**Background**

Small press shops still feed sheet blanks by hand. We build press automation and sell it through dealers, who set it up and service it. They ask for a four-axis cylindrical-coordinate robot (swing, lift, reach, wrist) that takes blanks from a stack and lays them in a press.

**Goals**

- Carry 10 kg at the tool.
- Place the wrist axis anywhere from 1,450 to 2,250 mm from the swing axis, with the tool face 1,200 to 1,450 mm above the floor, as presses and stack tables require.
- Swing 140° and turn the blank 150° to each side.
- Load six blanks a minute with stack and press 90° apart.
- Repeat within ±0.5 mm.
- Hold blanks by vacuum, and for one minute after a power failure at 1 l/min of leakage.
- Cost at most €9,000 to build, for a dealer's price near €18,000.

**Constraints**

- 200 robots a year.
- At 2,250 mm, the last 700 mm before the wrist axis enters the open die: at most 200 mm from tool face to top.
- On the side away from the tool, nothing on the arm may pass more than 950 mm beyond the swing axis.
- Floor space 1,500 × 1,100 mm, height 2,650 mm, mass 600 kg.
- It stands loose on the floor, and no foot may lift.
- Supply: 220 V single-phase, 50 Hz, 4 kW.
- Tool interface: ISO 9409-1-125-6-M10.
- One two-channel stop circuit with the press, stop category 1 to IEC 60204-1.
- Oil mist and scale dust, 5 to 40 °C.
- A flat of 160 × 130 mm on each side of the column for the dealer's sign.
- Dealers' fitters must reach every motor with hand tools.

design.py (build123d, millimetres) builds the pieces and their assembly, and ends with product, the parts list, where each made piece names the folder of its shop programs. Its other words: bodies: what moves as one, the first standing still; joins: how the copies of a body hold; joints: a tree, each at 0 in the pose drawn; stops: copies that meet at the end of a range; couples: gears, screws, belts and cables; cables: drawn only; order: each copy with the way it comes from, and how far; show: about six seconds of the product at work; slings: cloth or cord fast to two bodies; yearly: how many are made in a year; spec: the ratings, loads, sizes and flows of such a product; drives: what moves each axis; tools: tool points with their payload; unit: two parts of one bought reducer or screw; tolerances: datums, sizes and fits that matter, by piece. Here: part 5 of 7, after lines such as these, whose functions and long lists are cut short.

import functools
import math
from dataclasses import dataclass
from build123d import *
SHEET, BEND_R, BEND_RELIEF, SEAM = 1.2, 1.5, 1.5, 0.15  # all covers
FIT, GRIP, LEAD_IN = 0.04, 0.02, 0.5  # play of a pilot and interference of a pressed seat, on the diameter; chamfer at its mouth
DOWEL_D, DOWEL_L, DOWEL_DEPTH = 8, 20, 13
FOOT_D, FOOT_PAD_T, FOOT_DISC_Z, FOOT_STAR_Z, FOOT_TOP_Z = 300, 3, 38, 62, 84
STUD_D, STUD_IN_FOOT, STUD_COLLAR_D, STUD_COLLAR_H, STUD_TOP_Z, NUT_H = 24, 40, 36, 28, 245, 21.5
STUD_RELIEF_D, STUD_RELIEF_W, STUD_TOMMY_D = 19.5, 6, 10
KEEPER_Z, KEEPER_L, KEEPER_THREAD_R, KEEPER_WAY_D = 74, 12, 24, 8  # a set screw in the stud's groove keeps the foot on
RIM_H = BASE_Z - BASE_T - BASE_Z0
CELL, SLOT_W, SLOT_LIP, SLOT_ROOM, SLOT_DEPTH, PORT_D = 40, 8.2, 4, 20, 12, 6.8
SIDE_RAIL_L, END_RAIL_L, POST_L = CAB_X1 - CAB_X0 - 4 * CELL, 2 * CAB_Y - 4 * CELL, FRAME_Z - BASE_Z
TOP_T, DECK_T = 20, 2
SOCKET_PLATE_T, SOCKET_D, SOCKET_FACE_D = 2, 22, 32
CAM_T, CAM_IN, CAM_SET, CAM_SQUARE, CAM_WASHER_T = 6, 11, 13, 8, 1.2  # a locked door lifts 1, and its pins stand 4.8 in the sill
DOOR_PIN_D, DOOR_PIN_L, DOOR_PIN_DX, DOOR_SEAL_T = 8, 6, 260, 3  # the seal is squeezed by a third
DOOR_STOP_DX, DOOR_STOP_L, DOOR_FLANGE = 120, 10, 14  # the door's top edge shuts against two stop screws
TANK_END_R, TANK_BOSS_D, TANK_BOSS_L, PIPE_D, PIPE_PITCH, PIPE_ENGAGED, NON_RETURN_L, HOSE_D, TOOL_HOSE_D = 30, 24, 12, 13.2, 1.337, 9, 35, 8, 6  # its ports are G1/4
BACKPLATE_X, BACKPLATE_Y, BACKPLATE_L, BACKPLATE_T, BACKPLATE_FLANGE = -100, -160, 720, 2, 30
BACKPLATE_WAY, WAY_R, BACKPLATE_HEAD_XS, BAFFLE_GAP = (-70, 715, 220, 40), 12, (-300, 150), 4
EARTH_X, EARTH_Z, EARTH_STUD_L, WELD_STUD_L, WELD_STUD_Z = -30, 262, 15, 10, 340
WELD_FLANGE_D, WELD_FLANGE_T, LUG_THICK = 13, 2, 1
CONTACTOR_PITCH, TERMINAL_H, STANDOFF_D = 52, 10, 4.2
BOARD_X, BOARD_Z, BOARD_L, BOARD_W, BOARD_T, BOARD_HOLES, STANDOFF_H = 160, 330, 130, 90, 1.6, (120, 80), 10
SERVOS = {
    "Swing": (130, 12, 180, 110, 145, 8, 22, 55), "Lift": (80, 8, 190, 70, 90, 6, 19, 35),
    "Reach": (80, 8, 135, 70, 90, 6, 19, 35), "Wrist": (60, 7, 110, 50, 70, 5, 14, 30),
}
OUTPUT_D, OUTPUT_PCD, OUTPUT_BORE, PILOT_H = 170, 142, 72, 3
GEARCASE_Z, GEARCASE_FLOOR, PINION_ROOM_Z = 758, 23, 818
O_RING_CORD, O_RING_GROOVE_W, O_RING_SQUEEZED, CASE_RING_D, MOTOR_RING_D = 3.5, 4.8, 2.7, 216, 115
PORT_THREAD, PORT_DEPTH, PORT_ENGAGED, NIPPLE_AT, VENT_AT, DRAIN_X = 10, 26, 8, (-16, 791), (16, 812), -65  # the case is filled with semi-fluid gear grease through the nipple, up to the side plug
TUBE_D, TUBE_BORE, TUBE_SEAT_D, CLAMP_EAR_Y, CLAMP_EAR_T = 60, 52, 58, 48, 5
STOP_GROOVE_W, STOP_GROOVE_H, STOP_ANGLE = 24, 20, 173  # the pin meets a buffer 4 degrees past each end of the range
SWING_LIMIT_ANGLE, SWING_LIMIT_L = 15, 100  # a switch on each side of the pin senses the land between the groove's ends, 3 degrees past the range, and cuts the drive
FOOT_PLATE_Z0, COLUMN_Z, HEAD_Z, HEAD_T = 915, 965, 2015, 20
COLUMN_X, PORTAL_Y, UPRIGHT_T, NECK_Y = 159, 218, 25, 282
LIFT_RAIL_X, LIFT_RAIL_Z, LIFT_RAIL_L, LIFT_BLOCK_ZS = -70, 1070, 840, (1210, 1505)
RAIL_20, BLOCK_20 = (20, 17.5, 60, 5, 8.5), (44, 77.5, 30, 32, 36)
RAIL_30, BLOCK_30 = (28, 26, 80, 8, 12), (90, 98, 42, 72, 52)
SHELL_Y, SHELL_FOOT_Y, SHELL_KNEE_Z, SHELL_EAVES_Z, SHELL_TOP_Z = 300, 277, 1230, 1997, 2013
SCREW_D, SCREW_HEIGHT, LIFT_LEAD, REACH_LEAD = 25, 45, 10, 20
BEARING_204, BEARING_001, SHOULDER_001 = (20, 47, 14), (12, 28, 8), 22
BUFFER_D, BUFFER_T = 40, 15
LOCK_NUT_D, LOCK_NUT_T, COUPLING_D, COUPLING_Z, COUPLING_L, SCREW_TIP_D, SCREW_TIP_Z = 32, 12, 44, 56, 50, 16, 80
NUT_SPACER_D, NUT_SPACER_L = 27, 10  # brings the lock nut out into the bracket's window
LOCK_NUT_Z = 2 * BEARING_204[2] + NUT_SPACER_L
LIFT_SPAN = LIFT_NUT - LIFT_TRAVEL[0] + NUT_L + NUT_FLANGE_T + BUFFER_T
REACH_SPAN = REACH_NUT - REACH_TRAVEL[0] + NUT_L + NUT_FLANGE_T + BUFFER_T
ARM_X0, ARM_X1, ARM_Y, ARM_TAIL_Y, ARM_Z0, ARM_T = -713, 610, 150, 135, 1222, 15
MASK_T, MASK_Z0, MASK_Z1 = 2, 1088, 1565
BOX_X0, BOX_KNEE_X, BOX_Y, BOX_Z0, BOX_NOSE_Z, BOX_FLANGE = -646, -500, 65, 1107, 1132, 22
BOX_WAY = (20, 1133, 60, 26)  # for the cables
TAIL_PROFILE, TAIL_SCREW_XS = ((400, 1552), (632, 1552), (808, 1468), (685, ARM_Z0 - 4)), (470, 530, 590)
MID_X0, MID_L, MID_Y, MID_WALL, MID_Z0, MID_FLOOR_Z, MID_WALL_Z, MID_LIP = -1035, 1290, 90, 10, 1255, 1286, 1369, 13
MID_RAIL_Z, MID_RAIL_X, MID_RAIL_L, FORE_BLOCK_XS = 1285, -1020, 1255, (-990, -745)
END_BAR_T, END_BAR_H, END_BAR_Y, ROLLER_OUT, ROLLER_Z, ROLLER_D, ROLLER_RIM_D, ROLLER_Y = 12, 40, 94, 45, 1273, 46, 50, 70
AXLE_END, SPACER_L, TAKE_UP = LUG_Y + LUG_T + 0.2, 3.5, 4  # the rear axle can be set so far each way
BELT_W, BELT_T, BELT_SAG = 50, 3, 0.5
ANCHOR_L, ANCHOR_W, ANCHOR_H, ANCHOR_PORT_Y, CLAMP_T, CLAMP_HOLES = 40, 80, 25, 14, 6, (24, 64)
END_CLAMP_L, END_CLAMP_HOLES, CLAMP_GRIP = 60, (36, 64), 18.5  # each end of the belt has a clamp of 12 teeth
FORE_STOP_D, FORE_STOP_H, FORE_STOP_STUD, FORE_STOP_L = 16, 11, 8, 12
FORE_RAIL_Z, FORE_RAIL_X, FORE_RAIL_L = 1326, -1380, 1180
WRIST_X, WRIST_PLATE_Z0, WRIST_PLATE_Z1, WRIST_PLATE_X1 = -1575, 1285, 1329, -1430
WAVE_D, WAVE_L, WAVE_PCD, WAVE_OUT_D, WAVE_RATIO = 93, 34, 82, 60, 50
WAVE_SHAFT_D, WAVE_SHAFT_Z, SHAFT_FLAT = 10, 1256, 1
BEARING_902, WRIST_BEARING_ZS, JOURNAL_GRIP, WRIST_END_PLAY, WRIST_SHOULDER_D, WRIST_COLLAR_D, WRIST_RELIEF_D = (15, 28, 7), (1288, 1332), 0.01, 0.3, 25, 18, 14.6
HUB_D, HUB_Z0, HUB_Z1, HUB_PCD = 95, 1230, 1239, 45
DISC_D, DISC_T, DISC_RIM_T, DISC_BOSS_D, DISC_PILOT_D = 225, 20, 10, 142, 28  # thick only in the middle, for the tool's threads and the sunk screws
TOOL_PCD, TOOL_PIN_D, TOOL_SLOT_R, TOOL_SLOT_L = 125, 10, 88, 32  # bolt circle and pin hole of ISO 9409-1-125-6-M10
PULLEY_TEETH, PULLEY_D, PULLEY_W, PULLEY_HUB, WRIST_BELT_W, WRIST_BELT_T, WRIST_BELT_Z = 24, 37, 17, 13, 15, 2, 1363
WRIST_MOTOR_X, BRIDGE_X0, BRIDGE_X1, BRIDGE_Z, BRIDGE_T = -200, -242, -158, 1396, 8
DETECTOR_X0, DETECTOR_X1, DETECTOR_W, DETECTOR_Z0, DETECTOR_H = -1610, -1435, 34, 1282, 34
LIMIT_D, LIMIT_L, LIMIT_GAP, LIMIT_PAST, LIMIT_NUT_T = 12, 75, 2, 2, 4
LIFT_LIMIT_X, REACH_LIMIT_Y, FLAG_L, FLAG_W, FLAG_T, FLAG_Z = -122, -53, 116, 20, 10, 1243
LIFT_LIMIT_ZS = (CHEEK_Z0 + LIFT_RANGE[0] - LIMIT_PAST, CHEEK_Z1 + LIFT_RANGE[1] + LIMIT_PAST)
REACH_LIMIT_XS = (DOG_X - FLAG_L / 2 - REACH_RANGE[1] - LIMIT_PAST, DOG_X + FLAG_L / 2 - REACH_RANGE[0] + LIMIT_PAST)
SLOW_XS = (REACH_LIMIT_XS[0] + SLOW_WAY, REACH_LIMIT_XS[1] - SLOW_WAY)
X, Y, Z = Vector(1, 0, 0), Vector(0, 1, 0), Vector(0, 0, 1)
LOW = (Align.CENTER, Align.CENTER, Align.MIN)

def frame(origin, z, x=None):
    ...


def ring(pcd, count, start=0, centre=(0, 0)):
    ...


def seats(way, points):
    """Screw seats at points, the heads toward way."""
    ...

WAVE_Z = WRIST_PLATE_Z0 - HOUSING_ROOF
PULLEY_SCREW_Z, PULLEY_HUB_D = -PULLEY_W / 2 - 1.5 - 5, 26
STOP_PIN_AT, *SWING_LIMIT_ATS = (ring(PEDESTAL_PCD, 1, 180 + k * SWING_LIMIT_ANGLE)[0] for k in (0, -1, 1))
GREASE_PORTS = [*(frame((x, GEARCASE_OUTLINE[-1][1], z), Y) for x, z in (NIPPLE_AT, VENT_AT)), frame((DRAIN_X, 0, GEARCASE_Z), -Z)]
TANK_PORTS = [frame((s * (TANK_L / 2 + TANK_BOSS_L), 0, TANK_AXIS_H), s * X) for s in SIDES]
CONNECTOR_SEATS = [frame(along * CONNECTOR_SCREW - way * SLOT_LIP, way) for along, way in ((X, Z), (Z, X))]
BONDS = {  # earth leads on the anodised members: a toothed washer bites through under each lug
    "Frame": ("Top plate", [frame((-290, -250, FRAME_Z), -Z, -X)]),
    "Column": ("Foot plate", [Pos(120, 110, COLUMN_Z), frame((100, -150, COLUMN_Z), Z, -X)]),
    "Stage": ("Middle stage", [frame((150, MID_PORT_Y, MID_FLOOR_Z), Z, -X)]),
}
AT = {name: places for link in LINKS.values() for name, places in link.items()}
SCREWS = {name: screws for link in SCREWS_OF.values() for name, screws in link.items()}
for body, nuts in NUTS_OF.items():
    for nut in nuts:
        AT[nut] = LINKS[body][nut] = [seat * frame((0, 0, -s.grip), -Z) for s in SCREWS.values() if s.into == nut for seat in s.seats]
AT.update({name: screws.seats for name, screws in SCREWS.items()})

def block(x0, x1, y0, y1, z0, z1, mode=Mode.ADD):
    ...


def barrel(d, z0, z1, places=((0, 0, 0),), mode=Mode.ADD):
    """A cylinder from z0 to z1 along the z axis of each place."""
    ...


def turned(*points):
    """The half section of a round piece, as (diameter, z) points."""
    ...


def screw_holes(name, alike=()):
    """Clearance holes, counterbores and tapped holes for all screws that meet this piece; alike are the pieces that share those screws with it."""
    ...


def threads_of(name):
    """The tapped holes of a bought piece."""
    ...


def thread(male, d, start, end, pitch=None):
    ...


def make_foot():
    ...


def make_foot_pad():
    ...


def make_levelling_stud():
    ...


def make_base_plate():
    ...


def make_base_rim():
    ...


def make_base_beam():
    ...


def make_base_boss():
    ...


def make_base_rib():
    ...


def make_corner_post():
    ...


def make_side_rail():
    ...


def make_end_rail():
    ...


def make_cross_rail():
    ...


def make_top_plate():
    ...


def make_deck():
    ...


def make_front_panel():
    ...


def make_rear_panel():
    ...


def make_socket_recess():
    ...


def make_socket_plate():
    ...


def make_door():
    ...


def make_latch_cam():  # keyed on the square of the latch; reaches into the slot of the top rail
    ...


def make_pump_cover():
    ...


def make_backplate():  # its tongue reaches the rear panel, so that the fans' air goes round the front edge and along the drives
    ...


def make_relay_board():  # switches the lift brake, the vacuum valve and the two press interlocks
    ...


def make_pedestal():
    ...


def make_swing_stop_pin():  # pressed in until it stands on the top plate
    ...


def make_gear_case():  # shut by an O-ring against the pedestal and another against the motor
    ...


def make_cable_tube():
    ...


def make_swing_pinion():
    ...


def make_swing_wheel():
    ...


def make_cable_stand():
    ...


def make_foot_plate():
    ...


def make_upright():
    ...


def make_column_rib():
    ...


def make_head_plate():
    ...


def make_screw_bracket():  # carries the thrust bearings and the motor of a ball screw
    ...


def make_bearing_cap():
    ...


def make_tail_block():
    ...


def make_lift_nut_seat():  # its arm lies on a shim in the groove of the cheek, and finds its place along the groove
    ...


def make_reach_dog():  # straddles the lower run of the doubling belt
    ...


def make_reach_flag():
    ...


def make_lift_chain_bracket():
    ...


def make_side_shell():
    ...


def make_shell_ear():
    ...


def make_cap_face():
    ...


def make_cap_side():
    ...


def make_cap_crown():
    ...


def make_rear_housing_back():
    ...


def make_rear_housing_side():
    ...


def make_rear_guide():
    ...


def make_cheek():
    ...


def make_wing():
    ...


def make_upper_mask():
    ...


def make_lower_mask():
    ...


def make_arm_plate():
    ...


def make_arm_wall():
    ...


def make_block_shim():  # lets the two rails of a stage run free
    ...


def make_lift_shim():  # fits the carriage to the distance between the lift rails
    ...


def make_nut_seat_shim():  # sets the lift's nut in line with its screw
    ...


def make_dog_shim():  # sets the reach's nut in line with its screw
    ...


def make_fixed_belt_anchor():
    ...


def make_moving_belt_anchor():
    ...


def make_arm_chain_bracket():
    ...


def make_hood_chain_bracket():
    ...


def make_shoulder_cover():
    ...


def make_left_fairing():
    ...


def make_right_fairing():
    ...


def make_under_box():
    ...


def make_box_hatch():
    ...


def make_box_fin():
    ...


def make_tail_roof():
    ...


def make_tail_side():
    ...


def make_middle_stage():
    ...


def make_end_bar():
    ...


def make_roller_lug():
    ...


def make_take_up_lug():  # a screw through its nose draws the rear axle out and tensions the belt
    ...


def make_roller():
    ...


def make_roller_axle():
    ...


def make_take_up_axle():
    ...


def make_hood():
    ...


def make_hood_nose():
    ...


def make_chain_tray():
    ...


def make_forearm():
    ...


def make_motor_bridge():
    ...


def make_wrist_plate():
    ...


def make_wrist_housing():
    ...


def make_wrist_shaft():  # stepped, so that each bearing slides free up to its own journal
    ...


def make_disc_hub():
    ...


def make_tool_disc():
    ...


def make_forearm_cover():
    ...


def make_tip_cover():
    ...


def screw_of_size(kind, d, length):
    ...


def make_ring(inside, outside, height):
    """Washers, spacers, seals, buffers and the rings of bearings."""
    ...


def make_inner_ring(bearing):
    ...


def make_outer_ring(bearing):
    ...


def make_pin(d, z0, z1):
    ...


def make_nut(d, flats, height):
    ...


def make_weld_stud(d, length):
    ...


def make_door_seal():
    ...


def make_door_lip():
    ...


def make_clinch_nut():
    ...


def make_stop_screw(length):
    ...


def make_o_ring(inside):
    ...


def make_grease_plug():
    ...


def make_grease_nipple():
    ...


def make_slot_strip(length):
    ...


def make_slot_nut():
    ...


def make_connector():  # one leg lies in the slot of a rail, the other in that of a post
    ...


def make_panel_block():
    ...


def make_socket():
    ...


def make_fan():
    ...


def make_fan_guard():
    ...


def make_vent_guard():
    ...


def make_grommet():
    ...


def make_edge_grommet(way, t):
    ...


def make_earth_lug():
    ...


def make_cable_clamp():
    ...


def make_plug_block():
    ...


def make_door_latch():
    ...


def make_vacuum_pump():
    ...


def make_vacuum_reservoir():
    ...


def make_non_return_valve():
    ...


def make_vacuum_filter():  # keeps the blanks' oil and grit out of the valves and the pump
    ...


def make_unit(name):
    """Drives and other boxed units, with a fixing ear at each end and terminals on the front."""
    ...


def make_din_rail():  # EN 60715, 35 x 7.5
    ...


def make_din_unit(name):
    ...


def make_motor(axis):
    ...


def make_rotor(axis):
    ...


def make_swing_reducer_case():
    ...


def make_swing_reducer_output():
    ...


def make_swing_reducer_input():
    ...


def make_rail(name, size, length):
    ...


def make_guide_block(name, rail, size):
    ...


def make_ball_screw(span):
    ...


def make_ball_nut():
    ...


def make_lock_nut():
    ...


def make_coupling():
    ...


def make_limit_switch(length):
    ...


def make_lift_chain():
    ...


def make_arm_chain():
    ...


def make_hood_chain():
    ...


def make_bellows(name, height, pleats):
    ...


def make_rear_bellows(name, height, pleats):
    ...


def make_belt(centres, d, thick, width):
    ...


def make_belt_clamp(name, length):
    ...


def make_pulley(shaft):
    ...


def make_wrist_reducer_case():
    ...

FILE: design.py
def make_wrist_reducer_output():
    low, d = HUB_Z1 - PILOT_H - WAVE_Z, WAVE_OUT_D - FIT
    with BuildPart() as part:
        revolve(turned((0, low), (d, low), (d, -32), (70, -32), (70, -23), (d, -23), (d, -21), (0, -21)), Axis.Z)
        screw_holes("Wrist reducer output")
    return part.part


def make_wave_generator():
    with BuildSketch() as socket:
        Circle(WAVE_SHAFT_D / 2)
        with Locations((WAVE_SHAFT_D - SHAFT_FLAT, 0)):
            Rectangle(WAVE_SHAFT_D, WAVE_SHAFT_D, mode=Mode.SUBTRACT)
    with BuildPart() as part:
        barrel(45, -20.5, -1)
        barrel(52, -12, -8)
        extrude(socket.sketch, -21, mode=Mode.SUBTRACT)
    return part.part


def make_sheet_detector():
    length = DETECTOR_X1 - DETECTOR_X0
    with BuildPart() as part:
        block(0, length, -DETECTOR_W, 0, 0, DETECTOR_H)
        chamfer(part.edges().filter_by(Axis.X), 1)
        barrel(13, 0, 2, [frame((length - 24, -DETECTOR_W, DETECTOR_H / 2), -Y)])
        barrel(9, -8, 0, [(x, -DETECTOR_W / 2) for x in (length - 85, length - 28)])
        block(length - 8, length, -DETECTOR_W / 2 - 6, -DETECTOR_W / 2 + 6, 7, DETECTOR_H - 7, Mode.SUBTRACT)
        block(0, 1, 6 - DETECTOR_W, -6, 6, DETECTOR_H - 6, Mode.SUBTRACT)  # the window of its display
        screw_holes("Sheet detector")
    return part.part


def make_detector_plug():
    with BuildPart() as part:
        block(0, 26, -8, 8, -13, 13)
        block(-8, 0, -6.01, 6.01, 7 - DETECTOR_H / 2, DETECTOR_H / 2 - 7)
    return part.part


def make_vacuum_switch():
    with BuildPart() as part:
        Box(40, 20, 14, align=LOW)
        Box(16, 20, 20, align=LOW)
        barrel(10, 20, 28, [frame((0, 0, 7), X)])
        screw_holes("Vacuum switch")
    return part.part


# ---------------------------------------------------------------- assembly


def placed(name, piece):
    return [at * piece for at in AT[name]]


def screwed(name):
    screws = SCREWS[name]
    return placed(name, screw_of_size(screws.kind, screws.d, screws.length))


if __name__ == "__main__":
    assembly = Compound(children=[
        *placed("Foot", make_foot()),  # Foot
        *placed("Foot pad", make_foot_pad()),  # Foot pad
        *placed("Foot set screw, thread lock", make_pin(6, -KEEPER_L, 0)),  # Foot set screw, thread lock
        *placed("Levelling stud", make_levelling_stud()),  # Levelling stud
        *placed("Stud lock nut", make_nut(STUD_D, 36, NUT_H)),  # Stud lock nut
        *placed("Base plate", make_base_plate()),  # Base plate
        *placed("Base rim", make_base_rim()),  # Base rim
        *placed("Base beam", make_base_beam()),  # Base beam
        *placed("Base boss", make_base_boss()),  # Base boss
        *placed("Base rib", make_base_rib()),  # Base rib
        *placed("Corner post", make_corner_post()),  # Corner post
        *placed("Side rail", make_side_rail()),  # Side rail
        *placed("End rail", make_end_rail()),  # End rail
        *placed("Cross rail", make_cross_rail()),  # Cross rail
        *placed("Side connector", make_connector()),  # Side connector
        *placed("End connector", make_connector()),  # End connector
        *placed("Connector set screw", make_pin(6, -8, 0)),  # Connector set screw
        *placed("Post strip", make_slot_strip(POST_L)),  # Post strip
        *placed("Side strip", make_slot_strip(SIDE_RAIL_L)),  # Side strip
        *placed("End strip", make_slot_strip(END_RAIL_L)),  # End strip
        *placed("Frame slot nut", make_slot_nut()),  # Frame slot nut
        *placed("Panel slot nut", make_slot_nut()),  # Panel slot nut
        *placed("Cross slot nut", make_slot_nut()),  # Cross slot nut
        *placed("Stop slot nut", make_slot_nut()),  # Stop slot nut
        *placed("Door stop", make_stop_screw(DOOR_STOP_L)),  # Door stop
        *placed("Panel block", make_panel_block()),  # Panel block
        *placed("Top plate", make_top_plate()),  # Top plate
        *placed("Frame earth washer", make_ring(5.3, 10, LUG_THICK)),  # Frame earth washer
        *placed("Frame earth lug", make_earth_lug()),  # Frame earth lug
        *screwed("Frame earth screw"),  # Frame earth screw
        *placed("Deck", make_deck()),  # Deck
        *placed("Front panel", make_front_panel()),  # Front panel
        *placed("Rear panel", make_rear_panel()),  # Rear panel
        *placed("Socket recess", make_socket_recess()),  # Socket recess
        *placed("Socket plate", make_socket_plate()),  # Socket plate
        *placed("Socket", make_socket()),  # Socket
        *placed("Socket nut", make_nut(SOCKET_D, 26, 4)),  # Socket nut
        *placed("Fan", make_fan()),  # Fan
        *placed("Fan guard", make_fan_guard()),  # Fan guard
        *placed("Door", make_door()),  # Door
        *placed("Door pin", make_weld_stud(DOOR_PIN_D, DOOR_PIN_L)),  # Door pin
        *placed("Door seal", make_door_seal()),  # Door seal
        *placed("Door lip", make_door_lip()),  # Door lip
        *placed("Door latch", make_door_latch()),  # Door latch
        *placed("Latch cam", make_latch_cam()),  # Latch cam
        *placed("Cam washer", make_ring(5.3, 15, CAM_WASHER_T)),  # Cam washer
        *placed("Vacuum pump", make_vacuum_pump()),  # Vacuum pump
        *placed("Pump cover", make_pump_cover()),  # Pump cover
        *placed("Inlet guard", make_fan_guard()),  # Inlet guard
        *placed("Vent guard", make_vent_guard()),  # Vent guard
        *placed("Pump fan", make_fan()),  # Pump fan
        *placed("Vacuum reservoir", make_vacuum_reservoir()),  # Vacuum reservoir
        *placed("Non-return valve", make_non_return_valve()),  # Non-return valve
        *placed("Rear grommet", make_grommet()),  # Rear grommet
        *placed("Backplate", make_backplate()),  # Backplate
        *placed("Edge grommet", make_edge_grommet(BACKPLATE_WAY, BACKPLATE_T)),  # Edge grommet
        *placed("Earth stud", make_pin(5, 0, EARTH_STUD_L)),  # Earth stud
        *placed("Earth weld stud", make_weld_stud(5, WELD_STUD_L)),  # Earth weld stud
        *placed("Earth lug", make_earth_lug()),  # Earth lug
        *placed("Earth lock washer", make_ring(5.3, 10, 1)),  # Earth lock washer
        *placed("Earth nut", make_nut(5, 8, 4.7)),  # Earth nut
        *placed("DIN rail", make_din_rail()),  # DIN rail
        *placed("Swing drive", make_unit("Swing drive")),  # Swing drive
        *placed("Lift drive", make_unit("Lift drive")),  # Lift drive
        *placed("Reach drive", make_unit("Reach drive")),  # Reach drive
        *placed("Wrist drive", make_unit("Wrist drive")),  # Wrist drive
        *placed("Motion controller", make_unit("Motion controller")),  # Motion controller
        *placed("Braking resistor", make_unit("Braking resistor")),  # Braking resistor
        *placed("Swing resistor", make_unit("Swing resistor")),  # Swing resistor
        *placed("Mains filter", make_unit("Mains filter")),  # Mains filter
        *placed("Vacuum valve", make_unit("Vacuum valve")),  # Vacuum valve
        *placed("Vacuum filter", make_vacuum_filter()),  # Vacuum filter
        *placed("Breaker", make_din_unit("Breaker")),  # Breaker
        *placed("Control breaker", make_din_unit("Control breaker")),  # Control breaker
        *placed("Contactor", make_din_unit("Contactor")),  # Contactor
        *placed("Safety relay", make_din_unit("Safety relay")),  # Safety relay
        *placed("Power supply", make_din_unit("Power supply")),  # Power supply
        *placed("Terminal block", make_din_unit("Terminal block")),  # Terminal block
        *placed("Board standoff", make_ring(3, STANDOFF_D, STANDOFF_H)),  # Board standoff
        *placed("Relay board", make_relay_board()),  # Relay board
        *placed("Pedestal", make_pedestal()),  # Pedestal
        *placed("Swing reducer case", make_swing_reducer_case()),  # Swing reducer case
        *placed("Swing stop pin", make_swing_stop_pin()),  # Swing stop pin
        *placed("Swing limit switch", make_limit_switch(SWING_LIMIT_L)),  # Swing limit switch
        *placed("Swing limit nut", make_nut(LIMIT_D, 17, LIMIT_NUT_T)),  # Swing limit nut
        *placed("Gear case", make_gear_case()),  # Gear case
        *placed("Case O-ring", make_o_ring(CASE_RING_D)),  # Case O-ring
        *placed("Motor O-ring", make_o_ring(MOTOR_RING_D)),  # Motor O-ring
        *placed("Grease nipple", make_grease_nipple()),  # Grease nipple
        *placed("Grease plug", make_grease_plug()),  # Grease plug
        *placed("Cable tube", make_cable_tube()),  # Cable tube
        *placed("Cable stand", make_cable_stand()),  # Cable stand
        *placed("Lower cable clamp", make_cable_clamp()),  # Lower cable clamp
        *placed("Swing motor", make_motor("Swing")),  # Swing motor
        *placed("Sheet nut", make_nut(4, 7, 3.2)),  # Sheet nut
        *placed("Fan nut", make_nut(4, 7, 3.2)),  # Fan nut
        *placed("Clamp nut", make_nut(5, 8, 4.7)),  # Clamp nut
        *placed("Backplate nut", make_clinch_nut()),  # Backplate nut
        *screwed("Post foot screw"),  # Post foot screw
        *screwed("Post head screw"),  # Post head screw
        *screwed("Lower frame screw"),  # Lower frame screw
        *screwed("Upper frame screw"),  # Upper frame screw
        *screwed("Cross rail screw"),  # Cross rail screw
        *screwed("Front sill screw"),  # Front sill screw
        *screwed("Front lintel screw"),  # Front lintel screw
        *screwed("Panel block screw"),  # Panel block screw
        *screwed("Rear panel screw"),  # Rear panel screw
        *screwed("Deck screw"),  # Deck screw
        *screwed("Fan screw"),  # Fan screw
        *screwed("Socket plate screw"),  # Socket plate screw
        *screwed("Inlet guard screw"),  # Inlet guard screw
        *screwed("Vent guard screw"),  # Vent guard screw
        *screwed("Reservoir screw"),  # Reservoir screw
        *screwed("Cam screw, thread lock"),  # Cam screw, thread lock
        *screwed("Pump screw, thread lock"),  # Pump screw, thread lock
        *screwed("Pump cover screw"),  # Pump cover screw
        *screwed("Backplate foot screw"),  # Backplate foot screw
        *screwed("Backplate head screw"),  # Backplate head screw
        *screwed("Unit screw"),  # Unit screw
        *screwed("DIN rail screw"),  # DIN rail screw
        *screwed("Filter screw"),  # Filter screw
        *screwed("Board screw"),  # Board screw
        *screwed("Pedestal screw"),  # Pedestal screw
        *screwed("Reducer case screw"),  # Reducer case screw
        *screwed("Gear case screw"),  # Gear case screw
        *screwed("Lower clamp screw"),  # Lower clamp screw
        *screwed("Cable stand screw, thread lock"),  # Cable stand screw, thread lock
        *screwed("Swing motor screw"),  # Swing motor screw
        *placed("Swing motor rotor", make_rotor("Swing")),  # Swing motor rotor
        *placed("Swing pinion", make_swing_pinion()),  # Swing pinion
        *placed("Pinion set screw", make_pin(6, -8, 0)),  # Pinion set screw
        *placed("Swing reducer input", make_swing_reducer_input()),  # Swing reducer input
        *placed("Swing wheel", make_swing_wheel()),  # Swing wheel
        *screwed("Wheel screw"),  # Wheel screw
        *placed("Swing reducer output", make_swing_reducer_output()),  # Swing reducer output
        *placed("Tube seal", make_ring(TUBE_D, OUTPUT_BORE + 0.3, 8)),  # Tube seal
        *placed("Foot plate", make_foot_plate()),  # Foot plate
        *placed("Swing buffer", make_pin(STOP_GROOVE_W - 0.1, 0, STOP_GROOVE_H)),  # Swing buffer
        *placed("Upper cable clamp", make_cable_clamp()),  # Upper cable clamp
        *placed("Column earth washer", make_ring(5.3, 10, LUG_THICK)),  # Column earth washer
        *placed("Column earth lug", make_earth_lug()),  # Column earth lug
        *screwed("Column earth screw"),  # Column earth screw
        *placed("Upright", make_upright()),  # Upright
        *placed("Column rib", make_column_rib()),  # Column rib
        *placed("Head plate", make_head_plate()),  # Head plate
        *placed("Upright dowel", make_pin(DOWEL_D, 0, DOWEL_L)),  # Upright dowel
        *placed("Rail pin", make_pin(DOWEL_D, 0, DOWEL_L)),  # Rail pin
        *placed("Lift rail", make_rail("Lift rail", RAIL_30, LIFT_RAIL_L)),  # Lift rail
        *placed("Lift bracket", make_screw_bracket()),  # Lift bracket
        *placed("Lift bearing cap", make_bearing_cap()),  # Lift bearing cap
        *placed("Lift tail block", make_tail_block()),  # Lift tail block
        *placed("Lift buffer", make_ring(SCREW_D + 3, BUFFER_D, BUFFER_T)),  # Lift buffer
        *placed("Lift motor", make_motor("Lift")),  # Lift motor
        *placed("Lift thrust bearing outer", make_outer_ring(BEARING_204)),  # Lift thrust bearing outer
        *placed("Lift tail bearing outer", make_outer_ring(BEARING_204)),  # Lift tail bearing outer
        *placed("Lift limit switch", make_limit_switch(LIMIT_L)),  # Lift limit switch
        *placed("Lift limit nut", make_nut(LIMIT_D, 17, LIMIT_NUT_T)),  # Lift limit nut
        *placed("Lift chain bracket", make_lift_chain_bracket()),  # Lift chain bracket
        *placed("Plug block", make_plug_block()),  # Plug block
        *placed("Lift chain", make_lift_chain()),  # Lift chain
        *placed("Lower bellows", make_bellows("Lower bellows", MASK_Z0 - COLUMN_Z, 12)),  # Lower bellows
        *placed("Lower rear bellows", make_rear_bellows("Lower rear bellows", BOX_Z0 - COLUMN_Z - SHEET, 12)),  # Lower rear bellows
        *placed("Side shell", make_side_shell()),  # Side shell
        *placed("Shell ear", make_shell_ear()),  # Shell ear
        *placed("Cap face", make_cap_face()),  # Cap face
        *placed("Cap side", make_cap_side()),  # Cap side
        *placed("Cap crown", make_cap_crown()),  # Cap crown
        *placed("Rear housing back", make_rear_housing_back()),  # Rear housing back
        *placed("Rear housing side", make_rear_housing_side()),  # Rear housing side
        *placed("Rear guide", make_rear_guide()),  # Rear guide
        *placed("Housing nut", make_nut(4, 7, 3.2)),  # Housing nut
        *screwed("Reducer output screw"),  # Reducer output screw
        *screwed("Upper clamp screw"),  # Upper clamp screw
        *screwed("Upright foot screw"),  # Upright foot screw
        *screwed("Upright head screw"),  # Upright head screw
        *screwed("Rib screw"),  # Rib screw
        *screwed("Lift rail screw"),  # Lift rail screw
        *screwed("Lift bracket screw"),  # Lift bracket screw
        *screwed("Lift tail screw"),  # Lift tail screw
        *screwed("Lift cap screw"),  # Lift cap screw
        *screwed("Lift motor screw"),  # Lift motor screw
        *screwed("Lift chain bracket screw, thread lock"),  # Lift chain bracket screw, thread lock
        *screwed("Lift chain fixed screw, thread lock"),  # Lift chain fixed screw, thread lock
        *screwed("Plug block screw, thread lock"),  # Plug block screw, thread lock
        *screwed("Bellows end screw, thread lock"),  # Bellows end screw, thread lock
        *screwed("Housing roof screw, thread lock"),  # Housing roof screw, thread lock
        *screwed("Housing floor screw, thread lock"),  # Housing floor screw, thread lock
        *screwed("Shell screw, thread lock"),  # Shell screw, thread lock
        *screwed("Cap front screw, thread lock"),  # Cap front screw, thread lock
        *screwed("Cap rear screw, thread lock"),  # Cap rear screw, thread lock
        *screwed("Rear housing screw, thread lock"),  # Rear housing screw, thread lock
        *placed("Lift ball screw", make_ball_screw(LIFT_SPAN)),  # Lift ball screw
        *placed("Lift nut spacer", make_ring(BEARING_204[0] + 0.1, NUT_SPACER_D, NUT_SPACER_L)),  # Lift nut spacer
        *placed("Lift lock nut", make_lock_nut()),  # Lift lock nut
        *placed("Lift coupling", make_coupling()),  # Lift coupling
        *placed("Lift motor rotor", make_rotor("Lift")),  # Lift motor rotor
        *placed("Lift thrust bearing inner", make_inner_ring(BEARING_204)),  # Lift thrust bearing inner
        *placed("Lift tail bearing inner", make_inner_ring(BEARING_204)),  # Lift tail bearing inner
        *screwed("Lift coupling screw"),  # Lift coupling screw
        *placed("Cheek", make_cheek()),  # Cheek
        *placed("Cheek dowel", make_pin(DOWEL_D, 0, DOWEL_L)),  # Cheek dowel
        *placed("Lift block", make_guide_block("Lift block", RAIL_30, BLOCK_30)),  # Lift block
        *placed("Lift shim", make_lift_shim()),  # Lift shim
        *placed("Lift ball nut", make_ball_nut()),  # Lift ball nut
        *placed("Lift nut seat", make_lift_nut_seat()),  # Lift nut seat
        *placed("Nut seat shim", make_nut_seat_shim()),  # Nut seat shim
        *placed("Wing", make_wing()),  # Wing
        *placed("Upper mask", make_upper_mask()),  # Upper mask
        *placed("Lower mask", make_lower_mask()),  # Lower mask
        *placed("Upper bellows", make_bellows("Upper bellows", HEAD_Z - MASK_Z1, 17)),  # Upper bellows
        *placed("Upper rear bellows", make_rear_bellows("Upper rear bellows", SHELL_TOP_Z - SHEET - TAIL_PROFILE[0][1], 17)),  # Upper rear bellows
        *placed("Arm plate", make_arm_plate()),  # Arm plate
        *placed("Arm wall", make_arm_wall()),  # Arm wall
        *placed("Reach block", make_guide_block("Reach block", RAIL_20, BLOCK_20)),  # Reach block
        *placed("Reach shim", make_block_shim()),  # Reach shim
        *placed("Reach bracket", make_screw_bracket()),  # Reach bracket
        *placed("Reach bearing cap", make_bearing_cap()),  # Reach bearing cap
        *placed("Reach tail block", make_tail_block()),  # Reach tail block
        *placed("Reach buffer", make_ring(SCREW_D + 3, BUFFER_D, BUFFER_T)),  # Reach buffer
        *placed("Reach motor", make_motor("Reach")),  # Reach motor
        *placed("Reach thrust bearing outer", make_outer_ring(BEARING_204)),  # Reach thrust bearing outer
        *placed("Reach tail bearing outer", make_outer_ring(BEARING_204)),  # Reach tail bearing outer
        *placed("Reach limit switch", make_limit_switch(LIMIT_L)),  # Reach limit switch
        *placed("Reach limit nut", make_nut(LIMIT_D, 17, LIMIT_NUT_T)),  # Reach limit nut
        *placed("Slow-down limit switch", make_limit_switch(LIMIT_L)),  # Slow-down limit switch
        *placed("Slow-down limit nut", make_nut(LIMIT_D, 17, LIMIT_NUT_T)),  # Slow-down limit nut
        *placed("Fixed belt anchor", make_fixed_belt_anchor()),  # Fixed belt anchor
        *placed("Fixed belt clamp", make_belt_clamp("Fixed belt clamp", END_CLAMP_L)),  # Fixed belt clamp
        *placed("Arm chain bracket", make_arm_chain_bracket()),  # Arm chain bracket
        *placed("Arm chain", make_arm_chain()),  # Arm chain
        *placed("Shoulder cover", make_shoulder_cover()),  # Shoulder cover
        *placed("Left fairing", make_left_fairing()),  # Left fairing
        *placed("Right fairing", make_right_fairing()),  # Right fairing
        *placed("Under box", make_under_box()),  # Under box
        *placed("Box hatch", make_box_hatch()),  # Box hatch
        *placed("Box fin", make_box_fin()),  # Box fin
        *placed("Box grommet", make_edge_grommet(BOX_WAY, SHEET)),  # Box grommet
        *placed("Tail roof", make_tail_roof()),  # Tail roof
        *placed("Tail side", make_tail_side()),  # Tail side
        *placed("Tail weld nut", make_nut(4, 7, 3.2)),  # Tail weld nut
        *placed("Box nut", make_clinch_nut()),  # Box nut
        *placed("Mask nut", make_clinch_nut()),  # Mask nut
        *screwed("Lift block screw"),  # Lift block screw
        *screwed("Cheek screw"),  # Cheek screw
        *screwed("Nut seat screw"),  # Nut seat screw
        *screwed("Lift nut screw"),  # Lift nut screw
        *screwed("Wing screw"),  # Wing screw
        *screwed("Lower mask screw, thread lock"),  # Lower mask screw, thread lock
        *screwed("Shoulder flange screw, thread lock"),  # Shoulder flange screw, thread lock
        *screwed("Bellows tab screw, thread lock"),  # Bellows tab screw, thread lock
        *screwed("Wall screw"),  # Wall screw
        *screwed("Reach block screw"),  # Reach block screw
        *screwed("Reach bracket screw"),  # Reach bracket screw
        *screwed("Reach tail screw"),  # Reach tail screw
        *screwed("Reach cap screw"),  # Reach cap screw
        *screwed("Reach motor screw"),  # Reach motor screw
        *screwed("Fixed anchor screw"),  # Fixed anchor screw
        *screwed("Fixed clamp screw"),  # Fixed clamp screw
        *screwed("Tongue clamp screw"),  # Tongue clamp screw
        *screwed("Arm chain bracket screw, thread lock"),  # Arm chain bracket screw, thread lock
        *screwed("Arm chain fixed screw, thread lock"),  # Arm chain fixed screw, thread lock
        *screwed("Lift chain moving screw, thread lock"),  # Lift chain moving screw, thread lock
        *screwed("Fairing low screw, thread lock"),  # Fairing low screw, thread lock
        *screwed("Fairing high screw, thread lock"),  # Fairing high screw, thread lock
        *screwed("Shoulder screw, thread lock"),  # Shoulder screw, thread lock
        *screwed("Under box screw, thread lock"),  # Under box screw, thread lock
        *screwed("Hatch screw, thread lock"),  # Hatch screw, thread lock
        *screwed("Tail bellows screw, thread lock"),  # Tail bellows screw, thread lock
        *screwed("Box bellows screw, thread lock"),  # Box bellows screw, thread lock
        *screwed("Tail screw, thread lock"),  # Tail screw, thread lock
        *placed("Reach ball screw", make_ball_screw(REACH_SPAN)),  # Reach ball screw
        *placed("Reach nut spacer", make_ring(BEARING_204[0] + 0.1, NUT_SPACER_D, NUT_SPACER_L)),  # Reach nut spacer
        *placed("Reach lock nut", make_lock_nut()),  # Reach lock nut
        *placed("Reach coupling", make_coupling()),  # Reach coupling
        *placed("Reach motor rotor", make_rotor("Reach")),  # Reach motor rotor
        *placed("Reach thrust bearing inner", make_inner_ring(BEARING_204)),  # Reach thrust bearing inner
        *placed("Reach tail bearing inner", make_inner_ring(BEARING_204)),  # Reach tail bearing inner
        *screwed("Reach coupling screw"),  # Reach coupling screw
        *placed("Middle stage", make_middle_stage()),  # Middle stage
        *placed("Middle rail", make_rail("Middle rail", RAIL_20, MID_RAIL_L)),  # Middle rail
        *placed("Forearm block", make_guide_block("Forearm block", RAIL_20, BLOCK_20)),  # Forearm block
        *placed("Forearm shim", make_block_shim()),  # Forearm shim
        *placed("Stage earth washer", make_ring(5.3, 10, LUG_THICK)),  # Stage earth washer
        *placed("Stage earth lug", make_earth_lug()),  # Stage earth lug
        *screwed("Stage earth screw"),  # Stage earth screw
        *placed("Reach ball nut", make_ball_nut()),  # Reach ball nut
        *placed("Reach dog", make_reach_dog()),  # Reach dog
        *placed("Dog shim", make_dog_shim()),  # Dog shim
        *placed("Reach flag", make_reach_flag()),  # Reach flag
        *placed("End bar", make_end_bar()),  # End bar
        *placed("Roller lug", make_roller_lug()),  # Roller lug
        *placed("Take-up lug", make_take_up_lug()),  # Take-up lug
        *placed("Roller axle", make_roller_axle()),  # Roller axle
        *placed("Take-up axle", make_take_up_axle()),  # Take-up axle
        *placed("Roller spacer", make_ring(BEARING_001[0], 16, SPACER_L)),  # Roller spacer
        *placed("Axle washer", make_ring(6.4, 18, 1.6)),  # Axle washer
        *placed("Roller bearing inner", make_inner_ring(BEARING_001)),  # Roller bearing inner
        *placed("Doubling belt", make_belt(MID_L + 2 * ROLLER_OUT, ROLLER_D + 2 * BELT_SAG, BELT_T, BELT_W)),  # Doubling belt
        *placed("Forearm buffer", make_stop_screw(FORE_STOP_L)),  # Forearm buffer
        *placed("Hood", make_hood()),  # Hood
        *placed("Hood nose", make_hood_nose()),  # Hood nose
        *placed("Chain tray", make_chain_tray()),  # Chain tray
        *placed("Hood chain bracket", make_hood_chain_bracket()),  # Hood chain bracket
        *placed("Hood chain", make_hood_chain()),  # Hood chain
        *placed("Bracket nut", make_nut(4, 7, 3.2)),  # Bracket nut
        *placed("Tray nut", make_clinch_nut()),  # Tray nut
        *screwed("Middle rail screw"),  # Middle rail screw
        *screwed("Forearm block screw, thread lock"),  # Forearm block screw, thread lock
        *screwed("Dog screw"),  # Dog screw
        *screwed("Reach nut screw"),  # Reach nut screw
        *screwed("Flag screw"),  # Flag screw
        *screwed("End bar screw"),  # End bar screw
        *screwed("Lug screw"),  # Lug screw
        *screwed("Take-up screw, thread lock"),  # Take-up screw, thread lock
        *screwed("Axle screw, thread lock"),  # Axle screw, thread lock
        *screwed("Hood screw, thread lock"),  # Hood screw, thread lock
        *screwed("Tray screw, thread lock"),  # Tray screw, thread lock
        *screwed("Arm chain moving screw, thread lock"),  # Arm chain moving screw, thread lock
        *screwed("Hood chain bracket screw"),  # Hood chain bracket screw
        *screwed("Hood chain fixed screw, thread lock"),  # Hood chain fixed screw, thread lock
        *placed("Front roller", make_roller()),  # Front roller
        *placed("Front roller bearing outer", make_outer_ring(BEARING_001)),  # Front roller bearing outer
        *placed("Rear roller", make_roller()),  # Rear roller
        *placed("Rear roller bearing outer", make_outer_ring(BEARING_001)),  # Rear roller bearing outer
        *placed("Forearm", make_forearm()),  # Forearm
        *placed("Forearm rail", make_rail("Forearm rail", RAIL_20, FORE_RAIL_L)),  # Forearm rail
        *placed("Moving belt anchor", make_moving_belt_anchor()),  # Moving belt anchor
        *placed("Moving belt clamp", make_belt_clamp("Moving belt clamp", ANCHOR_L)),  # Moving belt clamp
        *placed("Motor bridge", make_motor_bridge()),  # Motor bridge
        *placed("Bridge washer", make_ring(5.3, 10, 1)),  # Bridge washer
        *placed("Wrist motor", make_motor("Wrist")),  # Wrist motor
        *placed("Wrist belt", make_belt(WRIST_MOTOR_X - WRIST_X, PULLEY_D, WRIST_BELT_T, WRIST_BELT_W)),  # Wrist belt
        *placed("Wrist plate", make_wrist_plate()),  # Wrist plate
        *placed("Wrist housing", make_wrist_housing()),  # Wrist housing
        *placed("Wrist lower bearing outer", make_outer_ring(BEARING_902)),  # Wrist lower bearing outer
        *placed("Wrist bearing outer", make_outer_ring(BEARING_001)),  # Wrist bearing outer
        *placed("Wrist reducer case", make_wrist_reducer_case()),  # Wrist reducer case
        *placed("Forearm cover", make_forearm_cover()),  # Forearm cover
        *placed("Tip cover", make_tip_cover()),  # Tip cover
        *placed("Sheet detector", make_sheet_detector()),  # Sheet detector
        *placed("Detector plug", make_detector_plug()),  # Detector plug
        *placed("Vacuum switch", make_vacuum_switch()),  # Vacuum switch
        *screwed("Forearm rail screw"),  # Forearm rail screw
        *screwed("Moving anchor screw"),  # Moving anchor screw
        *screwed("Moving clamp screw"),  # Moving clamp screw
        *screwed("Bridge screw"),  # Bridge screw
        *screwed("Wrist motor screw"),  # Wrist motor screw
        *screwed("Hood chain moving screw, thread lock"),  # Hood chain moving screw, thread lock
        *screwed("Wrist plate screw"),  # Wrist plate screw
        *screwed("Wrist housing screw"),  # Wrist housing screw
        *screwed("Wrist reducer screw"),  # Wrist reducer screw
        *screwed("Forearm cover screw, thread lock"),  # Forearm cover screw, thread lock
        *screwed("Tip cover screw, thread lock"),  # Tip cover screw, thread lock
        *screwed("Detector screw"),  # Detector screw
        *screwed("Vacuum switch screw"),  # Vacuum switch screw
        *placed("Wrist motor rotor", make_rotor("Wrist")),  # Wrist motor rotor
        *placed("Motor pulley", make_pulley(SERVOS["Wrist"][6])),  # Motor pulley
        *placed("Motor pulley set screw", make_pin(5, -6, 0)),  # Motor pulley set screw
        *placed("Wrist shaft", make_wrist_shaft()),  # Wrist shaft
        *placed("Wrist lower bearing inner", make_inner_ring(BEARING_902)),  # Wrist lower bearing inner
        *placed("Wrist bearing inner", make_inner_ring(BEARING_001)),  # Wrist bearing inner
        *placed("Wrist pulley", make_pulley(BEARING_001[0])),  # Wrist pulley
        *placed("Wrist pulley set screw", make_pin(5, -6, 0)),  # Wrist pulley set screw
        *placed("Wrist reducer wave generator", make_wave_generator()),  # Wrist reducer wave generator
        *placed("Wrist reducer output", make_wrist_reducer_output()),  # Wrist reducer output
        *placed("Disc hub", make_disc_hub()),  # Disc hub
        *placed("Tool disc", make_tool_disc()),  # Tool disc
        *screwed("Disc screw"),  # Disc screw
    ])


# ---------------------------------------------------------------- pieces: what they are made of, and what is bought

RED, WHITE, BLACK, SILVER, BLACK_ANODISED = "#ee2a1c paint", "#f2f2f2 paint", "black paint", "anodised aluminium", "black anodised"
SHARED = {"screw_bracket": ("Lift bracket", "Reach bracket"), "bearing_cap": ("Lift bearing cap", "Reach bearing cap"), "tail_block": ("Lift tail block", "Reach tail block"),
          "roller": ("Front roller", "Rear roller"), "block_shim": ("Reach shim", "Forearm shim")}
FOLDER = {name: folder for folder, names in SHARED.items() for name in names}


def made(material, finish, *names, **more):
    return {name: {"folder": FOLDER.get(name, name.lower().replace(" ", "_").replace("-", "_")), "material": material, "finish": finish, **more} for name in names}


def bought(what, material, finish, grams, threads=(), **more):
    """A bought piece, or the parts of a bought unit: grams gives each part's name and mass."""
    pieces = {name: {"bought": what, "material": material, "finish": finish, "grams": mass, **more} for name, mass in grams.items()}
    for name, piece in pieces.items():
        if threads_of(name) or threads:
            piece["threads"] = [*threads_of(name), *threads]
    return pieces

def standard(what, *names, **more):
    return {name: {"bought": what, **more} for name in names}


def axial(male, d, z0, z1, pitch=None):
    return thread(male, d, (0, 0, z0), (0, 0, z1), pitch)


def limit_switch_pieces(axis, length, grams):
    return {
        **bought(f"inductive limit switch M12 x {length}, 24 V, PNP, normally closed, 4 mm on all metals", "brass", "nickel", {f"{axis} limit switch": grams}, [axial(True, LIMIT_D, 4, length - 4, 1)]),
        **bought("lock nut M12 x 1", "brass", "nickel", {f"{axis} limit nut": 4}, [axial(False, LIMIT_D, 0, LIMIT_NUT_T, 1)]),
    }


def fine_threads(d, depth, places):
    """Tapped holes of pitch 1, from each place down its z axis."""
    return [thread(False, d, at.position, (at * Pos(0, 0, -depth)).position, 1) for at in places]


def screw_unit_pieces(axis, lead, screw_grams):
    journal = BEARING_204[0]
    what = f"ball screw {SCREW_D} x {lead} with flanged nut and grease nipple, ends machined"
    return {
        **bought(what, "steel", "steel", {f"{axis} ball screw": screw_grams}, [axial(True, journal, LOCK_NUT_Z - 2, LOCK_NUT_Z + LOCK_NUT_T + 4, 1)]),
        **bought(what, "steel", "steel", {f"{axis} ball nut": 520}),
        **bought("angular contact bearing 7204 B, sealed", "steel", "steel", {f"{axis} thrust bearing outer": 70, f"{axis} thrust bearing inner": 40}),
        **standard("BEARING 6204", f"{axis} tail bearing outer", f"{axis} tail bearing inner"),
        **bought("precision lock nut M20 x 1", "steel", "blackened steel", {f"{axis} lock nut": 45}, [axial(False, journal, 0, LOCK_NUT_T, 1)]),
        **bought("clamping disc coupling 44 x 50, bores 16 and 19", "aluminium", "aluminium", {f"{axis} coupling": 170}),
        **bought("polyurethane stop ring 40 x 28 x 15", "TPU", "amber plastic", {f"{axis} buffer": 12}),
        **bought(f"ground spacer ring {journal} x {NUT_SPACER_D} x {NUT_SPACER_L}", "steel", "steel", {f"{axis} nut spacer": 20}),
        **limit_switch_pieces(axis, LIMIT_L, 30),
    }


PULLEY_THREAD = [thread(False, 5, (PULLEY_HUB_D / 2, 0, PULLEY_SCREW_Z), (7, 0, PULLEY_SCREW_Z))]
SWING_REDUCER, WRIST_REDUCER = "hollow cycloidal reducer 100C, 36.75:1, sealed, with main bearings", "strain wave reducer size 20, 50:1, sealed, with crossed-roller bearing"
PIECES = {
    **made("cast iron", BLACK, "Foot"),
    **made("rubber NBR", "black rubber", "Foot pad"),
    **made("alloy steel 42CrMo4", "blackened steel", "Levelling stud", threads=[axial(True, STUD_D, STUD_TOP_Z - FOOT_TOP_Z, STUD_COLLAR_H + STUD_RELIEF_W)]),
    **made("mild steel S235", WHITE, "Base plate", "Base rim", "Base beam", "Base rib"),
    **made("mild steel S235", WHITE, "Base boss", threads=[axial(False, STUD_D, 0, RIM_H)]),
    **made("aluminium 6063-T6", SILVER, "Corner post", "Side rail", "End rail", "Cross rail", "Middle stage", "Forearm"),
    **made("aluminium 6061-T6", SILVER, "Top plate", threads=fine_threads(LIMIT_D, TOP_T, seats(Z, [(x, y, TOP_T) for x, y in SWING_LIMIT_ATS]))),
    **made("aluminium 6061-T6", SILVER, "Gear case", threads=fine_threads(PORT_THREAD, 2 * PORT_ENGAGED, [Pos(0, 0, -GEARCASE_Z) * at for at in GREASE_PORTS])),
    **made("aluminium 6061-T6", SILVER, "Upright", threads=fine_threads(LIMIT_D, UPRIGHT_T, seats(Y, [(LIFT_LIMIT_X, UPRIGHT_T / 2, z - COLUMN_Z) for z in LIFT_LIMIT_ZS]))),
    **made("aluminium 6061-T6", SILVER, "Arm plate", threads=fine_threads(LIMIT_D, ARM_T, seats(Z, [(x, REACH_LIMIT_Y, ARM_T) for x in REACH_LIMIT_XS + SLOW_XS]))),
    **made("aluminium 6061-T6", SILVER, "Cable tube", "Column rib", "Head plate", *SHARED["screw_bracket"], *SHARED["bearing_cap"], *SHARED["tail_block"],
           "Lift nut seat", "Reach dog", "Cheek", "Wing", "Arm wall", "Fixed belt anchor", "Moving belt anchor", "End bar", *SHARED["roller"], "Motor bridge", "Wrist plate", "Wrist housing", "Disc hub"),
    **made("aluminium 6061-T6", SILVER, "Tool disc", threads=[thread(False, 10, (x, y, 0), (x, y, DISC_T)) for x, y in ring(TOOL_PCD, 6)]),
    **made("aluminium 6061-T6", BLACK_ANODISED, "Pedestal", "Foot plate", "Roller lug", "Take-up lug"),
    **made("aluminium 5052-H32", BLACK, "Deck"),
    **made("steel DC01", RED, "Front panel", "Rear panel", "Socket recess", "Door", "Pump cover", "Side shell", "Shell ear", "Cap face", "Cap side", "Cap crown", "Rear housing back", "Rear housing side",
           "Shoulder cover", "Left fairing", "Right fairing", "Under box", "Tail roof", "Tail side", "Hood", "Hood nose", "Forearm cover", "Tip cover", "Rear guide", "Box hatch", "Box fin"),
    **made("steel DC01", BLACK, "Socket plate", "Upper mask", "Lower mask", "Chain tray"),
    **made("steel DC01", "blackened steel", *SHARED["block_shim"], "Lift shim", "Nut seat shim", "Dog shim"),
    **made("steel DC01", "zinc steel", "Lift chain bracket", "Arm chain bracket", "Hood chain bracket", "Cable stand"),
    **made("galvanised steel DX51D", "zinc steel", "Backplate"),
    **made("mild steel S235", "zinc steel", "Latch cam", "Reach flag"),
    **made("alloy steel 42CrMo4", "steel", "Swing pinion", "Swing wheel"),
    **made("steel C45", "blackened steel", "Roller axle", "Take-up axle", "Wrist shaft"),
    **made("structural steel S355", "blackened steel", "Swing stop pin"),
    **made("FR4", "green", "Relay board"),
    **{name: {"bought": f"{s.kind} M{s.d}x{s.length}"} for name, s in SCREWS.items()},
    **standard(f"ISO4032 M{STUD_D}", "Stud lock nut", finish="blackened steel"),
    **standard("ISO4032 M4", "Sheet nut", "Fan nut", "Housing nut", "Bracket nut"),
    **standard("ISO4032 M5", "Earth nut", "Clamp nut"),
    **standard("ISO7089 M5", "Bridge washer"),
    **standard("CLINCH M4", "Backplate nut", "Box nut", "Mask nut", "Tray nut"),
    **bought(f"earthing weld stud M5 x {WELD_STUD_L} with contact flange", "steel", "copper", {"Earth weld stud": 3}, [axial(True, 5, 1, WELD_STUD_L)]),
    **standard(f"STUD M5x{EARTH_STUD_L}", "Earth stud"),
    **bought("toothed lock washer DIN 6798 A5", "steel", "zinc steel", dict.fromkeys(("Earth lock washer", *(f"{name} earth washer" for name in BONDS)), 0.4)),
    **bought("ring terminal lug M5, 4 mm2", "copper", "tin", dict.fromkeys(("Earth lug", *(f"{name} earth lug" for name in BONDS)), 2)),
    **bought("edge grommet for a 220 x 40 opening", "rubber", "black rubber", {"Edge grommet": 7}),
    **bought("edge grommet for a 60 x 26 opening", "rubber", "black rubber", {"Box grommet": 2}),
    **bought("cable clamp with a slit insert for 14 cables", "PA6", "black plastic", {"Lower cable clamp": 40, "Upper cable clamp": 40}),
    **bought("bulkhead block with seven keyed plug couplers, 250 V 20 A, and a hose coupling", "PA6", "black plastic", {"Plug block": 420}),
    **bought("large washer ISO 7093 M6", "steel", "zinc steel", {"Axle washer": 3}),
    **bought("large washer ISO 7093 M5", "steel", "zinc steel", {"Cam washer": 1.5}),
    **standard("ISO4026 M6x8", "Pinion set screw", "Connector set screw"),
    **standard("ISO4026 M5x6", "Motor pulley set screw", "Wrist pulley set screw"),
    **standard(f"ISO2338 {DOWEL_D}x{DOWEL_L}", "Upright dowel", "Rail pin", "Cheek dowel"),
    **standard(f"ISO4026 M6x{KEEPER_L}", "Foot set screw, thread lock"),
    **standard(f"ORING {CASE_RING_D}x{O_RING_CORD}", "Case O-ring"),
    **standard(f"ORING {MOTOR_RING_D}x{O_RING_CORD}", "Motor O-ring"),
    **bought("grease nipple M10 x 1", "steel", "zinc steel", {"Grease nipple": 8}, [axial(True, PORT_THREAD, -PORT_ENGAGED, 0, 1)]),
    **bought("screw plug DIN 908 M10 x 1 with a bonded seal", "steel", "zinc steel", {"Grease plug": 7}, [axial(True, PORT_THREAD, -PORT_ENGAGED, 0, 1)]),
    **bought(f"headed weld pin {DOOR_PIN_D} x {DOOR_PIN_L}", "steel", "steel", {"Door pin": 3}),
    **bought("self-adhesive foam strip 10 x 3, cut to length", "foam", "black rubber", {"Door seal": 2}),
    **bought("self-adhesive rubber strip 26 x 2, cut to length", "rubber NBR", "black rubber", {"Door lip": 48}),
    **standard(f"STANDOFF M3x{STANDOFF_H}", "Board standoff"),
    **standard("BEARING 6001", "Roller bearing inner", "Front roller bearing outer", "Rear roller bearing outer"),
    **bought("deep groove ball bearing 6001-2Z C3, 12 x 28 x 8", "steel", "steel", {"Wrist bearing outer": 14, "Wrist bearing inner": 8}),
    **bought("deep groove ball bearing 6902-2Z C3, 15 x 28 x 7", "steel", "steel", {"Wrist lower bearing outer": 10, "Wrist lower bearing inner": 6}),
    **bought("spacer ring 12 x 16 x 3.5", "steel", "steel", {"Roller spacer": 3}),
    **bought("cover strip for slot 8, cut to length", "PVC", "black plastic", {"Post strip": 13, "Side strip": 16, "End strip": 13}, flexible=True),
    **bought("slot nut M8 for slot 8", "steel", "zinc steel", {"Frame slot nut": 14, "Panel slot nut": 14, "Cross slot nut": 14}),
    **bought("slot nut M8 for slot 8", "steel", "zinc steel", {"Stop slot nut": 14}, [axial(False, FORE_STOP_STUD, SLOT_LIP, 11)]),
    **bought("inner corner connector for slot 8", "steel", "zinc steel", {"Side connector": 50, "End connector": 50},
             [thread(False, 6, *((at * Pos(0, 0, z)).position for z in (SLOT_LIP - 1, SLOT_LIP - 11))) for at in CONNECTOR_SEATS]),
    **bought("panel fixing block for slot 8", "zinc", "zinc steel", {"Panel block": 55}),
    **bought("keyed circular panel socket 22 mm, 250 V 25 A", "zinc", "nickel", {"Socket": 40}, [axial(True, SOCKET_D, -20, 0, 1)]),
    **bought("socket nut M22 x 1", "brass", "nickel", {"Socket nut": 7}, [axial(False, SOCKET_D, 0, 4, 1)]),
    **bought("axial fan 120 x 38, 24 V 6 W", "PBT", "black plastic", {"Fan": 330, "Pump fan": 330}),
    **bought("fan guard 120 with filter mat", "ABS", "black plastic", {"Fan guard": 45, "Inlet guard": 45}),
    **bought("wire finger guard 120", "steel", "chrome", {"Vent guard": 45}),
    **bought("flush swing-handle cabinet latch with spring clip", "zinc", BLACK, {"Door latch": 170}),
    **bought("rubber grommet for a 16 mm hole", "rubber", "black rubber", {"Rear grommet": 1}),
    **bought("oil-free piston vacuum pump 220 V 320 W, 100 l/min, with thermal cut-out", "aluminium", "dark grey paint", {"Vacuum pump": 6500}),
    **bought("vacuum reservoir 5 l, with feet, a G1/4 port and a push-in fitting for 8 mm hose", "aluminium", "aluminium", {"Vacuum reservoir": 1500},
             [thread(False, PIPE_D, TANK_PORTS[1].position, TANK_PORTS[1].position - X * TANK_BOSS_L, PIPE_PITCH)]),
    **bought("vacuum non-return valve G1/4, with a push-in fitting for 8 mm hose", "brass", "nickel", {"Non-return valve": 45}, [axial(True, PIPE_D, -PIPE_ENGAGED, 0, PIPE_PITCH)]),
    **bought("DIN rail 35 x 7.5", "steel", "zinc steel", {"DIN rail": 130}),
    **bought("servo drive 220 V 1.5 kW, 8 A, 24 A peak, safe torque off, dynamic brake", "ABS", "dark grey plastic", {"Swing drive": 1700}),
    **bought("servo drive 220 V 1 kW, 6 A, 18 A peak, safe torque off, dynamic brake, brake output", "ABS", "dark grey plastic", {"Lift drive": 1400}),
    **bought("servo drive 220 V 750 W, 5 A, 15 A peak, safe torque off, dynamic brake, built-in 60 W braking resistor", "ABS", "dark grey plastic", {"Reach drive": 1100}),
    **bought("servo drive 220 V 400 W, 2.8 A, 9 A peak, safe torque off, dynamic brake", "ABS", "dark grey plastic", {"Wrist drive": 800}),
    **bought("four-axis motion controller 24 V 15 W, with inputs and outputs and locked limits of speeds, ramps and power", "steel", BLACK, {"Motion controller": 750}),
    **bought("braking resistor 50 ohm 200 W, aluminium-housed, with thermal switch", "aluminium", "aluminium", {"Braking resistor": 300}),
    **bought("braking resistor 25 ohm 400 W, aluminium-housed, with thermal switch", "aluminium", "aluminium", {"Swing resistor": 800}),
    **bought("mains filter 250 V 25 A", "steel", "nickel", {"Mains filter": 450}),
    **bought("vacuum solenoid valve 3/2, normally open, 24 V 4.8 W", "aluminium", "aluminium", {"Vacuum valve": 260}),
    **bought("in-line vacuum filter 10 micron, 50 l/min, with holder and push-in fittings for 6 mm hose", "PA6", "clear", {"Vacuum filter": 30}),
    **bought("two-pole circuit breaker and main switch C25, 250 V, with rail clip", "PA6", "white plastic", {"Breaker": 230}),
    **bought("circuit breaker C10, 250 V, one pole and neutral, with rail clip", "PA6", "white plastic", {"Control breaker": 120}),
    **bought("contactor 25 A, coil 24 V 5 W, with force-guided auxiliary contacts and rail clip", "PA6", "light grey plastic", {"Contactor": 400}),
    **bought("two-channel safety relay 24 V 3 W, with instant and 1.5 s delayed contacts, feedback input and rail clip", "PA6", "yellow plastic", {"Safety relay": 350}),
    **bought("power supply 220 V to 24 V 10 A, 240 W, with rail clip", "aluminium", "aluminium", {"Power supply": 900}),
    **bought("terminal block 32 A with earth terminals, 12 ways, with rail clip", "PA6", "grey plastic", {"Terminal block": 160}),
    **bought("AC servo motor 220 V 1.5 kW, 7.2 N m, 2000 rpm, 3000 at most, with shaft seal and 17-bit batteryless multi-turn absolute encoder", "steel", BLACK, {"Swing motor": 5600, "Swing motor rotor": 1900}),
    **bought("AC servo motor 220 V 1 kW, 3.2 N m, 3000 rpm, with 24 V brake and 17-bit batteryless multi-turn absolute encoder", "steel", BLACK, {"Lift motor": 3000, "Lift motor rotor": 900}),
    **bought("AC servo motor 220 V 750 W, 2.4 N m, 3000 rpm, with 17-bit batteryless multi-turn absolute encoder", "steel", BLACK, {"Reach motor": 1900, "Reach motor rotor": 600}),
    **bought("AC servo motor 220 V 400 W, 1.27 N m, 3000 rpm, with 17-bit batteryless multi-turn absolute encoder", "steel", BLACK, {"Wrist motor": 1000, "Wrist motor rotor": 300}),
    **bought(SWING_REDUCER, "steel", "steel", {"Swing reducer case": 8000, "Swing reducer output": 10000, "Swing reducer input": 1500}),
    **bought(WRIST_REDUCER, "steel", "steel", {"Wrist reducer case": 560, "Wrist reducer output": 290, "Wrist reducer wave generator": 130}),
    **bought("radial shaft seal 60 x 72 x 8", "rubber NBR", "black rubber", {"Tube seal": 18}),
    **bought(f"polyurethane plug {STOP_GROOVE_W} x {STOP_GROOVE_H}", "TPU", "amber plastic", {"Swing buffer": 10}),
    **bought(f"stop screw M8 x {FORE_STOP_L} with a urethane-sleeved head 16 x 11", "steel", "amber plastic", {"Forearm buffer": 14}, [axial(True, FORE_STOP_STUD, -FORE_STOP_L, 0)]),
    **bought(f"stop screw M8 x {DOOR_STOP_L} with a urethane-sleeved head 16 x 11", "steel", "black plastic", {"Door stop": 13}, [axial(True, FORE_STOP_STUD, -DOOR_STOP_L, 0)]),
    **limit_switch_pieces("Swing", SWING_LIMIT_L, 40),
    **limit_switch_pieces("Slow-down", LIMIT_L, 30),
    **screw_unit_pieces("Lift", LIFT_LEAD, 1950),
    **screw_unit_pieces("Reach", REACH_LEAD, 3000),
    **bought(f"linear guide rail HGR30 x {LIFT_RAIL_L}", "steel", "steel", {"Lift rail": 3760}),
    **bought(f"linear guide rail HGR20 x {MID_RAIL_L}", "steel", "steel", {"Middle rail": 2770}),
    **bought(f"linear guide rail HGR20 x {FORE_RAIL_L}", "steel", "steel", {"Forearm rail": 2610}),
    **bought("recirculating ball guide block HGW30CC", "steel", "steel", {"Lift block": 1090}),
    **bought("recirculating ball guide block HGH20CA", "steel", "steel", {"Reach block": 300, "Forearm block": 300}),
    **bought("steel-cord toothed belt AT5 x 50", "TPU", "white plastic", {"Doubling belt": 480}),
    **bought(f"toothed clamp plate for belt AT5 x 50, {END_CLAMP_L} long", "aluminium", "aluminium", {"Fixed belt clamp": 80}),
    **bought(f"toothed clamp plate for belt AT5 x 50, {ANCHOR_L} long", "aluminium", "aluminium", {"Moving belt clamp": 48}),
    **bought("endless toothed belt HTD 5M x 15, 574 teeth", "rubber CR", "black rubber", {"Wrist belt": 150}),
